Subject: Reducing cross for ultra-high-vacuum lines

Hello,

We build ultra-high-vacuum lines and need a reducing cross with CF flanges: a straight DN100 run with two opposed DN40 branches at mid-length. The run sits between a chamber and its pump. The branches take gauges and feedthroughs whose inner parts are up to 30 mm across. We expect to use 300 crosses a year.

All four ports must mate with ISO 3669 flanges and our stock bolts and copper gaskets:
- DN100: 152 mm across, 20 mm thick, 16 holes of 8.4 mm on a 130.3 mm circle for M8, gasket 120.45 x 101.8 x 2 mm.
- DN40: 70 mm across, 12.7 mm thick, 6 holes of 6.7 mm on a 58.7 mm circle for M6, gasket 48.15 x 37 x 2 mm.

On each axis, the equipment at one end has its holes straddling the plane through both axes. The equipment at the other end may have its holes at any angle. The fitter must be able to line everything up on site with gloved hands, and the cross must have no loose pieces to drop.

There is room for 250 mm between the run faces and 210 mm between the branch faces. One person lifts the cross into place, so please keep it under 5 kg without fasteners. We need at least 200 l/s for air through the run in molecular flow.

The lines are baked at 300 °C with atmosphere outside. The helium leak rate may be at most 1e-10 mbar·l/s. The cross is held by either run port, while a valve and pump pull down with 300 N at the face of the other. Someone will also lean on a branch: allow 250 N sideways at its face.

Regards

## Design

The flange standard settles the outside of every port, the holes, the gasket and the knife edge. What remains open is the body, the way a port lines up with holes at any angle, and the joints. Strength looks easy at first sight: 1 bar from outside, and 300 N at one run face while the other is held. Leaks, trapped gas and distorted sealing edges will decide more.

**Body: block or tubes**

A block bored through both ways with tapped ports would need no welds. It has to be 152 mm square to carry the DN100 ports. A 152 mm cube with these bores still holds about 2,330 cm³ of steel, or 18 kg, against a limit of 5 kg. So the body is welded from tube.

For the run I take 101.6 mm tube with a 97.4 mm bore. The welds leave a bead about 0.2 mm high, so 97.0 mm stays clear. That opening passes 11.6 l/s per cm² x 73.9 cm² = 857 l/s, and about a third of the molecules get through a tube 220 mm long, giving some 280 l/s. An 80 mm bore would give about 170 l/s and miss the target.

The 2.1 mm wall collapses at 2E/(1-ν²) x (t/D)³, about 39 bar for the plain tube, so vacuum does not set it. It can be fused right through from inside. The branches are 38.1 mm tube with a 35.1 mm bore, which passes the 30 mm feedthroughs.

Everything is 304L. The low carbon suits the welds, the steel is harder than the copper it must bite, and the two expand nearly alike, so the seal survives baking.

The run is 220 mm face to face. That leaves 71 mm between a DN100 flange's back and the branch tubes, and an M8 x 55 bolt can go in from behind. The branch faces stand 95 mm from the run axis, with about 31 mm behind each flange. That takes a nut and spanner, but an M6 x 35 bolt has to enter from the neighbour's side. I chose this for a shorter path to the gauges, but the customer has yet to confirm that the equipment there leaves room for the bolts; if not, the branches must be longer.

**Lining up holes at any angle**

Slotted holes are the simple idea. With 16 holes the pitch is 22.5°, so each slot would have to run the full pitch and no metal would remain between them. Instead, the port is split in two. An insert carries the knife edge and is welded to the tube; a loose bolt ring carries the holes and turns round it.

I could do this at all four ports, but then nothing would set the direction of the branches. One fixed flange on each axis does that, with its holes straddling the plane through both axes.

The ring's seat is 120.6 mm in diameter on the DN100 port, and the insert is 0.3 mm smaller so that the ring still turns after welding. The seat is 12.5 mm deep. Its 7.5 mm shoulder pulls on the insert's back, and its wall stands proud of the knife edge and confines the gasket. Seat depth therefore sets knife depth and must be held to about 0.05 mm.

Unbolted, a ring also slides back along its tube, up to 70.9 mm on the run and 30.5 mm on the branch, until it meets a branch's collar. Once off its insert it hangs 0.7 to 0.75 mm low. A 20° lead-in on the insert's rear corner catches 0.95 mm and lifts it home.

**Welding from the vacuum side**

A weld on the outside would leave a crevice open to the vacuum, which would bleed gas for weeks. All six welds therefore go on the inside, and the joint behind each stays open to the air. The tube ends bottom in sockets 9 mm behind the DN100 faces and 4.5 mm behind the DN40 faces, where a torch can reach them through the port.

The branch joint has three candidates. Collars pulled from the run's wall would give a neat butt weld, but our shop has no collar puller. A plain tube coped to the run offers a seat only 1.5 mm wide, and a bead fused 2 mm deep would break through it. So I flare the branch's foot to 41.5 mm, which gives a seat 3.2 mm wide. The torch goes in through the run and melts the edge of each hole.

**The knife edge and its tools**

Each tip lies 0.65 mm under its face. Two tips facing a 2 mm gasket bite (2 - 1.3)/2 = 0.35 mm each, and the flanges' faces are the stop. On the 20° flank that bite covers 0.35/tan 20° = 0.96 mm.

On a fixed flange the flank runs towards the recess wall, where a tool cannot finish a sharp corner. I end it in a groove 1.5 mm wide. The flank left is 1.15 mm wide on the DN100 flange and 1.7 mm on the DN40, so the bite stays clear of the groove. The inserts have no wall of their own and keep the whole flank. Two radial vee grooves in each bolted face lead test helium to the gasket.

**Making and joining**

At 300 a year I want no dies. The run is sawn from stock tube, faced, sized for its sockets and milled with two holes. The branches are turned from thick drawn tube, then coped and blended on the mill. Flanges and rings are turned from ring blanks or bar, then drilled and grooved; inserts are turned from hollow bar. No bought parts go into the cross; gaskets and bolts are the customer's.

The branches are tacked to the run in line on a 35 mm bar, then welded. The fixed flanges follow, with their holes set in a jig. Each ring then goes onto its tube, seat outward, and is slid back while its insert is welded. That weld makes the ring captive. Cleaning, a helium test and a look at the knife edges finish the job.

**Check against the brief**

- Interfaces: met, by the standard's sizes; the recesses of 120.6 and 48.3 mm give the gaskets 0.15 mm of play. Room to put in the DN40 bolts is still to be confirmed.
- Any hole angle, by hand, nothing loose: met. The larger ring weighs about 11 N; with friction of 0.5 at 60 mm radius it turns with 0.3 N·m.
- Room: met, 220 of 250 mm and 190 of 210 mm.
- Mass: met, 4.44 kg of 5 kg.
- Flow: met by calculation, about 280 l/s against 200 l/s.
- 30 mm feedthroughs: met, 35.1 mm clear.
- 300 N on the run: met in the tube and its welds. At the held end's weld, 300 N x 211 mm plus the cross's own weight gives 68 N·m, and 68,000/16,000 mm³ = 4.2 MPa. The section through the branch holes sees half the lever and about 3.5 MPa nominal; even ten times that at the holes' edges is 35 MPa. Yield is at least 170 MPa cold and about 100 MPa at 300 °C. Where a ring holds the cross, its shoulder is still in doubt, as told below.
- 250 N on a branch: to be tested. The tube itself sees 250 N x 48.6 mm / 1,519 mm³ = 8 MPa, but the run's wall bends locally round the hole and will be stressed several times higher.
- Atmosphere outside: met; the plain run tube collapses at about 39 bar cold and 35 bar at 300 °C, against 1 bar, which leaves ample margin for its two holes.
- Bake at 300 °C and leak rate: to be tested. The material suits the bake, except that the strength of flanges and rings is still open, as told below; every cross gets a helium test to 1e-10 mbar·l/s, and the first ones need another after a bake.

Some weak spots remain. I do not rate a branch port to carry the whole cross with a pump on it, because of that same local bending. At an estimated sealing load of 400 N per mm of knife edge, the small flange bodies may reach about 260 MPa and yield locally. The loose rings' shoulders may reach 165 to 195 MPa at that load, around or above the least yield of the steel, and a bake lowers that yield. Both stay open: before release, flanges and rings need a stronger steel, or a closer calculation that clears them hot and cold, and then a bolting test. Rings and inserts are the same steel and could gall, so a ring is turned only while unbolted. The DN100 ring has only 0.65 mm of wall between its seat and each bolt hole, also from standard sizes.

The knife edges are not recut after welding, so distortion must be watched. The narrow flank beside the groove needs a proper face-grooving blade, and the first one should be traced. The flared foot wastes most of its tube and takes three set-ups. Finally, the two rings cannot both be slid right back, as they meet, so the fitter moves one at a time.

design.py (build123d, millimetres) builds the pieces and their assembly, and ends with product, the parts list, where each made piece names the folder of its shop programs. Its other words: bodies: what moves as one, the first standing still; joins: how the copies of a body hold; joints: a tree, each at 0 in the pose drawn; holds_by: the pair that keeps a setting, or hand, or load; stops: copies that meet at the end of a range; order: each copy with the way it comes from, and how far; show: about six seconds of the product at work; stands: false if it is held, hung or bolted down; mounted: what a wall, door or bench holds; part_of: the larger machine; yearly: how many are made in a year; spec: the ratings, loads, sizes and flows of such a product; fills: oil, gas, sand, potting or vacuum in a vessel, not drawn.

FILE: design.py
"""CF reducing cross, DN100 to DN40, with one fixed and one rotatable flange on each axis."""
from math import radians, sqrt, tan
from types import SimpleNamespace

from build123d import *


MATERIAL = "stainless steel 304L"

CF100 = SimpleNamespace(
    name="CF100",
    d=152, thick=20, holes=16, hole_d=8.4, bolt_circle=130.3, recess_d=120.6, knife_d=115.3,  # ISO 3669 DN100 CF
    tube_d=101.6, bore=97.4, setback=9,  # setback: from the face to the tube's end
    back_bore=107,  # in the back of the bolt ring
    ring_bore=103,  # the land on which a loose ring rides along the tube
    socket_d=101.9, seat_depth=12.5,  # tube socket, and the ring's seat for its insert
)
CF40 = SimpleNamespace(
    name="CF40",
    d=70, thick=12.7, holes=6, hole_d=6.7, bolt_circle=58.7, recess_d=48.3, knife_d=41.9,  # ISO 3669 DN40 CF
    tube_d=38.1, bore=35.1, setback=4.5,
    back_bore=39.6, ring_bore=39.6,
    socket_d=38.3, seat_depth=7,  # tube socket, and the ring's seat for its insert
)

# ISO 3669 knife edge: depths under the flange's face, slopes from that face
KNIFE_DEPTH = 0.65
FLOOR_DEPTH = 1.2
OUTER_SLOPE = 20
INNER_SLOPE = 70  # chosen to give the tip a right angle
ROOT_W = 1.5  # a fixed flange's flank ends in a groove for the tool, deeper than the gasket reaches

RIM_CHAMFER = 0.5
EDGE_BREAK = 0.2
RIM_GROOVE_W = 1
RIM_GROOVE_DEPTH = 0.4
LEAK_GROOVE_DEPTH = 0.8  # 90 degree vee that leads test helium to the gasket
LEAK_RUN_OUT = 0.6  # past the recess wall, in the air over the foot of the flank
INSERT_PLAY = 0.3  # on the diameter, so that the ring still turns on a welded insert
LEAD_IN = 0.8  # on the insert's radius: it lifts a ring that hangs on the tube
LEAD_IN_ANGLE = 20
LEAD_IN_LENGTH = LEAD_IN / tan(radians(LEAD_IN_ANGLE))
BACK_BORE_DEPTH = 5

RUN_REACH = 110  # from the centre of the cross to a face
BRANCH_REACH = 95
RUN_END = RUN_REACH - CF100.setback  # from the centre to a tube's end
BRANCH_END = BRANCH_REACH - CF40.setback
BEAD_W, BEAD_H = 4, 0.2  # the torch leaves a bead in each end of the run; it is drawn on the tube
# With no collar puller in the shop, each collar is the flared foot of a branch that sits on the run
COLLAR_R = 3
FOOT_D = 41.5
FOOT_LAND = 0.2  # keeps the foot's rim from being a feather edge
SADDLE_D = CF100.tube_d + 2 * FOOT_LAND

RUN_RING_TURN = 9
BRANCH_RING_TURN = -5


def flank_z(cf, r):
    """Height of the knife's outer flank at a radius."""
    return -KNIFE_DEPTH - (r - cf.knife_d / 2) * tan(radians(OUTER_SLOPE))


def knife_edge(cf):
    """(r, z) from the recess wall inward: the wall's foot, the tip, the inner foot."""
    wall, tip = cf.recess_d / 2, cf.knife_d / 2
    inner_foot = tip - (FLOOR_DEPTH - KNIFE_DEPTH) / tan(radians(INNER_SLOPE))
    return [(wall, flank_z(cf, wall)), (tip, -KNIFE_DEPTH), (inner_foot, -FLOOR_DEPTH)]


def port_section(cf, thick):
    """Half section of a port's hollow: gasket recess, knife edge, bore and tube socket."""
    wall, bore, socket = cf.recess_d / 2, cf.bore / 2, cf.socket_d / 2
    with BuildSketch(Plane.XZ) as section:
        with BuildLine():
            Polyline((0, 0), (wall + EDGE_BREAK, 0), (wall, -EDGE_BREAK), *knife_edge(cf), (bore, -FLOOR_DEPTH),
                     (bore, -cf.setback), (socket, -cf.setback), (socket, EDGE_BREAK - thick),
                     (socket + EDGE_BREAK, -thick), (0, -thick), close=True)
        make_face()
    return section.sketch


def bolt_disc(cf):
    """What a fixed flange and a bolt ring share. The face lies on z = 0 and looks up."""
    with BuildPart() as disc:
        with BuildSketch():
            Circle(cf.d / 2)
        extrude(amount=-cf.thick)
        chamfer(disc.edges().filter_by(GeomType.CIRCLE), RIM_CHAMFER)
        with PolarLocations(cf.bolt_circle / 2, cf.holes, start_angle=180 / cf.holes):
            Hole(cf.hole_d / 2)
        chamfer(disc.edges(Select.LAST).filter_by(GeomType.CIRCLE), EDGE_BREAK)
        with BuildSketch(Plane.XZ), Locations((cf.d / 2, -cf.thick / 2)):  # rim groove
            Rectangle(2 * RIM_GROOVE_DEPTH, RIM_GROOVE_W)
        revolve(axis=Axis.Z, mode=Mode.SUBTRACT)
        start = cf.recess_d / 2 - LEAK_RUN_OUT
        with BuildSketch(Plane.YZ.offset(start), Plane.ZY.offset(start)):  # leak grooves, outside the knife edge
            RegularPolygon(LEAK_GROOVE_DEPTH, 4)
        extrude(amount=cf.d / 2, mode=Mode.SUBTRACT)
    return disc.part


def make_fixed_flange(cf):
    with BuildPart() as flange:
        add(bolt_disc(cf))
        revolve(port_section(cf, cf.thick), Axis.Z, mode=Mode.SUBTRACT)
        with BuildSketch():  # root groove
            Circle(cf.recess_d / 2)
            Circle(cf.recess_d / 2 - ROOT_W, mode=Mode.SUBTRACT)
        extrude(amount=flank_z(cf, cf.recess_d / 2), mode=Mode.SUBTRACT)
    return flange.part


def make_bolt_ring(cf):
    """The wall of its seat runs on the insert and confines the gasket; the shoulder pulls the insert."""
    mouths = [(Plane.XY, cf.recess_d, cf.seat_depth), (Plane.YX.offset(cf.thick), cf.back_bore, BACK_BORE_DEPTH)]
    with BuildPart() as ring:
        add(bolt_disc(cf))
        Hole(cf.ring_bore / 2)
        for side, d, depth in mouths:
            with Locations(side):  # the seat and the back bore, each with a broken edge
                CounterSinkHole(d / 2, d / 2 + EDGE_BREAK, depth, counter_sink_angle=90)
    return ring.part


def make_insert(cf):
    # The knife edge of a rotatable flange, with z = 0 at the face of its seated ring
    with BuildPart() as insert:
        with BuildSketch():
            Circle((cf.recess_d - INSERT_PLAY) / 2)
        extrude(amount=-cf.seat_depth)
        back = insert.faces().sort_by(Axis.Z)[0]
        chamfer(back.edges(), LEAD_IN, LEAD_IN_LENGTH, reference=back)
        revolve(port_section(cf, cf.seat_depth), Axis.Z, mode=Mode.SUBTRACT)
    return insert.part


def make_run_tube():
    """Tube along x, with a hole for each branch."""
    bore = CF100.bore / 2
    with BuildPart() as tube:
        with BuildSketch(Plane.YZ):
            Circle(CF100.tube_d / 2)
            Circle(bore, mode=Mode.SUBTRACT)
        extrude(amount=RUN_END, both=True)
        Hole(CF40.bore / 2)
        with BuildSketch():  # weld beads
            with BuildLine():
                bead = SagittaArc((RUN_END, bore), (RUN_END - BEAD_W, bore), BEAD_H)
                Line(bead @ 1, bead @ 0)
            make_face()
            mirror(about=Plane.YZ)
        revolve(axis=Axis.X)
    return tube.part


def make_branch_tube():
    """Tube along z whose flared foot is coped to sit on the run. The origin is the cross's centre."""
    with BuildPart() as tube:
        with BuildSketch(Plane.YZ):
            Circle(SADDLE_D / 2)
        extrude(amount=FOOT_D, both=True)
        with BuildSketch():
            Circle(CF40.tube_d / 2)
        extrude(amount=BRANCH_END)
        fillet(tube.edges(Select.NEW), COLLAR_R)
        with BuildSketch():
            Circle(FOOT_D / 2)
            Circle(CF40.bore / 2, mode=Mode.SUBTRACT)
        extrude(amount=BRANCH_END, mode=Mode.INTERSECT)
        with BuildSketch(Plane.YZ):  # cope
            Circle(CF100.tube_d / 2)
        extrude(amount=FOOT_D, both=True, mode=Mode.SUBTRACT)
    return tube.part


def flare(gap):
    """How far a collar's blend stands off one tube, at that gap from the other."""
    return COLLAR_R - sqrt(COLLAR_R**2 - (COLLAR_R - gap)**2)


def ring_travel(cf, reach, along_d, across_d):
    """How far an unbolted ring slides back before its bore's edge meets the blend between those two diameters."""
    gap = (cf.back_bore - along_d) / 2
    return reach - cf.thick - across_d / 2 - max(flare(gap + EDGE_BREAK), flare(gap) - EDGE_BREAK)


# The four port faces, each with its z pointing out of the cross
CENTRE = Pos(0, 0, BRANCH_REACH)
LEFT = CENTRE * Rot(0, -90, 0) * Pos(0, 0, RUN_REACH)
RIGHT = CENTRE * Rot(0, 90, 0) * Pos(0, 0, RUN_REACH)
TOP = CENTRE * Pos(0, 0, BRANCH_REACH)
BOTTOM = CENTRE * Rot(180, 0, 0) * Pos(0, 0, BRANCH_REACH)


def point(port, depth=0):
    return [round(v, 3) for v in (port * Pos(0, 0, -depth)).position]


def outward(port):
    return [round(v) for v in port.z_axis.direction]


def put(copy, port):
    return {"put": [copy], "from": outward(port), "travel": 30}


if __name__ == "__main__":
    branch_tube = make_branch_tube()
    assembly = Compound(children=[
        CENTRE * make_run_tube(),  # Run tube-1
        CENTRE * branch_tube,  # Branch tube-1
        CENTRE * Rot(180, 0, 0) * branch_tube,  # Branch tube-2
        LEFT * make_fixed_flange(CF100),  # Fixed flange CF100-1
        TOP * make_fixed_flange(CF40),  # Fixed flange CF40-1
        RIGHT * make_insert(CF100),  # Insert CF100-1
        BOTTOM * make_insert(CF40),  # Insert CF40-1
        RIGHT * Rot(0, 0, RUN_RING_TURN) * make_bolt_ring(CF100),  # Bolt ring CF100-1
        BOTTOM * Rot(0, 0, BRANCH_RING_TURN) * make_bolt_ring(CF40),  # Bolt ring CF40-1
    ])

PIECES = ["Run tube", "Branch tube", "Fixed flange CF100", "Fixed flange CF40",
          "Insert CF100", "Insert CF40", "Bolt ring CF100", "Bolt ring CF40"]
WELDMENT = ["Run tube-1", "Branch tube-1", "Branch tube-2", "Fixed flange CF100-1", "Fixed flange CF40-1",
            "Insert CF100-1", "Insert CF40-1"]
RUN_TRAVEL = ring_travel(CF100, RUN_REACH, SADDLE_D, CF40.tube_d)
BRANCH_TRAVEL = ring_travel(CF40, BRANCH_REACH, CF40.tube_d, SADDLE_D)

product = {
    "name": "CF reducing cross DN100 to DN40 with rotatable flanges",
    "yearly": 300,
    "pieces": {name: {"folder": name.lower().replace(" ", "_"), "material": MATERIAL, "finish": "stainless steel"}
               for name in PIECES},
    "bodies": {"cross": WELDMENT, "run ring": ["Bolt ring CF100-1"], "branch ring": ["Bolt ring CF40-1"]},
    "joins": [
        # Six unbroken TIG welds on the vacuum side, helium tested. Behind each, the joint stays open to the air.
        # The branches sit on their copes and are tacked in line on a 35 mm bar through both bores. The torch then
        # goes in through the run; its bead, 4 wide and fused 2 deep, melts the edge of each hole round.
        ["Branch tube-1", "Run tube-1", "weld"],
        ["Branch tube-2", "Run tube-1", "weld"],
        # Each tube's faced end bottoms in its socket and is fused through the whole wall:
        # 2.1 deep under a bead 4 wide on the run, 1.5 deep under a flush bead 3 wide on the branches.
        ["Fixed flange CF100-1", "Run tube-1", "weld"],
        ["Fixed flange CF40-1", "Branch tube-1", "weld"],
        ["Insert CF100-1", "Run tube-1", "weld"],
        ["Insert CF40-1", "Branch tube-2", "weld"],
    ],
    # Each ring is captive but loose. Its travel holds with the other ring seated: both slid right back, they meet.
    # A hand sets it, and the installer's bolts, which are no part of the cross, clamp it to its insert
    "joints": [
        {"name": "run ring", "type": "turn-slide", "on": "cross", "moves": "run ring",
         "at": point(RIGHT), "axis": outward(RIGHT), "range": {"slide": [-RUN_TRAVEL, 0]}, "holds_by": "hand"},
        {"name": "branch ring", "type": "turn-slide", "on": "cross", "moves": "branch ring",
         "at": point(BOTTOM), "axis": outward(BOTTOM), "range": {"slide": [-BRANCH_TRAVEL, 0]}, "holds_by": "hand"},
    ],
    "stops": [
        {"joint": "run ring.slide", "at": 0, "between": ["Bolt ring CF100-1", "Insert CF100-1"]},
        {"joint": "run ring.slide", "at": -RUN_TRAVEL, "between": ["Bolt ring CF100-1", "Branch tube-1"]},
        {"joint": "branch ring.slide", "at": 0, "between": ["Bolt ring CF40-1", "Insert CF40-1"]},
        {"joint": "branch ring.slide", "at": -BRANCH_TRAVEL, "between": ["Bolt ring CF40-1", "Branch tube-2"]},
    ],
    # Each ring goes to its place here; in the jig it is slid back while its insert is welded
    "order": [
        {"put": ["Run tube-1"]},
        put("Branch tube-1", TOP),
        put("Branch tube-2", BOTTOM),
        put("Fixed flange CF100-1", LEFT),
        put("Fixed flange CF40-1", TOP),
        put("Bolt ring CF100-1", RIGHT),
        put("Insert CF100-1", RIGHT),
        put("Bolt ring CF40-1", BOTTOM),
        put("Insert CF40-1", BOTTOM),
    ],
    "show": [
        {"move": {"run ring.slide": -40, "branch ring.slide": -18}, "seconds": 1.5},
        {"move": {"run ring.turn": 90, "branch ring.turn": 120}, "seconds": 2},
        {"move": {"run ring.slide": 0, "branch ring.slide": 0}, "seconds": 1.5},
        {"move": {"run ring.turn": 45 - RUN_RING_TURN, "branch ring.turn": 60 - BRANCH_RING_TURN}, "seconds": 1},
    ],
    "stands": False,
    "mounted": ["Fixed flange CF100-1"],
    "part_of": "ultra-high-vacuum system",
    "fills": [{"in": "Run tube-1", "of": "vacuum", "litres": 1.7}],
    "spec": {
        "size": [2 * RUN_REACH, CF100.d, 2 * BRANCH_REACH],
        "grams": 4440,
        "mates": [  # a rotatable port is its ring and its insert together
            ["Fixed flange CF100-1", "CF100 flange", point(LEFT), outward(LEFT)],
            ["Bolt ring CF100-1", "CF100 flange", point(RIGHT), outward(RIGHT)],
            ["Fixed flange CF40-1", "CF40 flange", point(TOP), outward(TOP)],
            ["Bolt ring CF40-1", "CF40 flange", point(BOTTOM), outward(BOTTOM)],
        ],
        "vacuum": WELDMENT,
        "wetted": WELDMENT,
        "mbar": 1e-12,
        "bake_c": 300,
        "range_c": [-196, 300],
        "loads": [
            {"in": "Run tube-1", "bar": -1},
            {"on": "Insert CF100-1", "newtons": 300, "way": [0, 0, -1]},  # a valve and pump hung on the run
            {"on": "Fixed flange CF40-1", "newtons": 250, "way": [0, 1, 0]},  # a hand's full force on a branch
        ],
        "flows": [{"of": "vacuum", "in": point(a, cf.setback), "out": point(b, cf.setback), "bore": bore}
                  for a, b, cf, bore in [(LEFT, RIGHT, CF100, CF100.bore - 2 * BEAD_H),
                                         (TOP, BOTTOM, CF40, CF40.bore)]],
    },
}
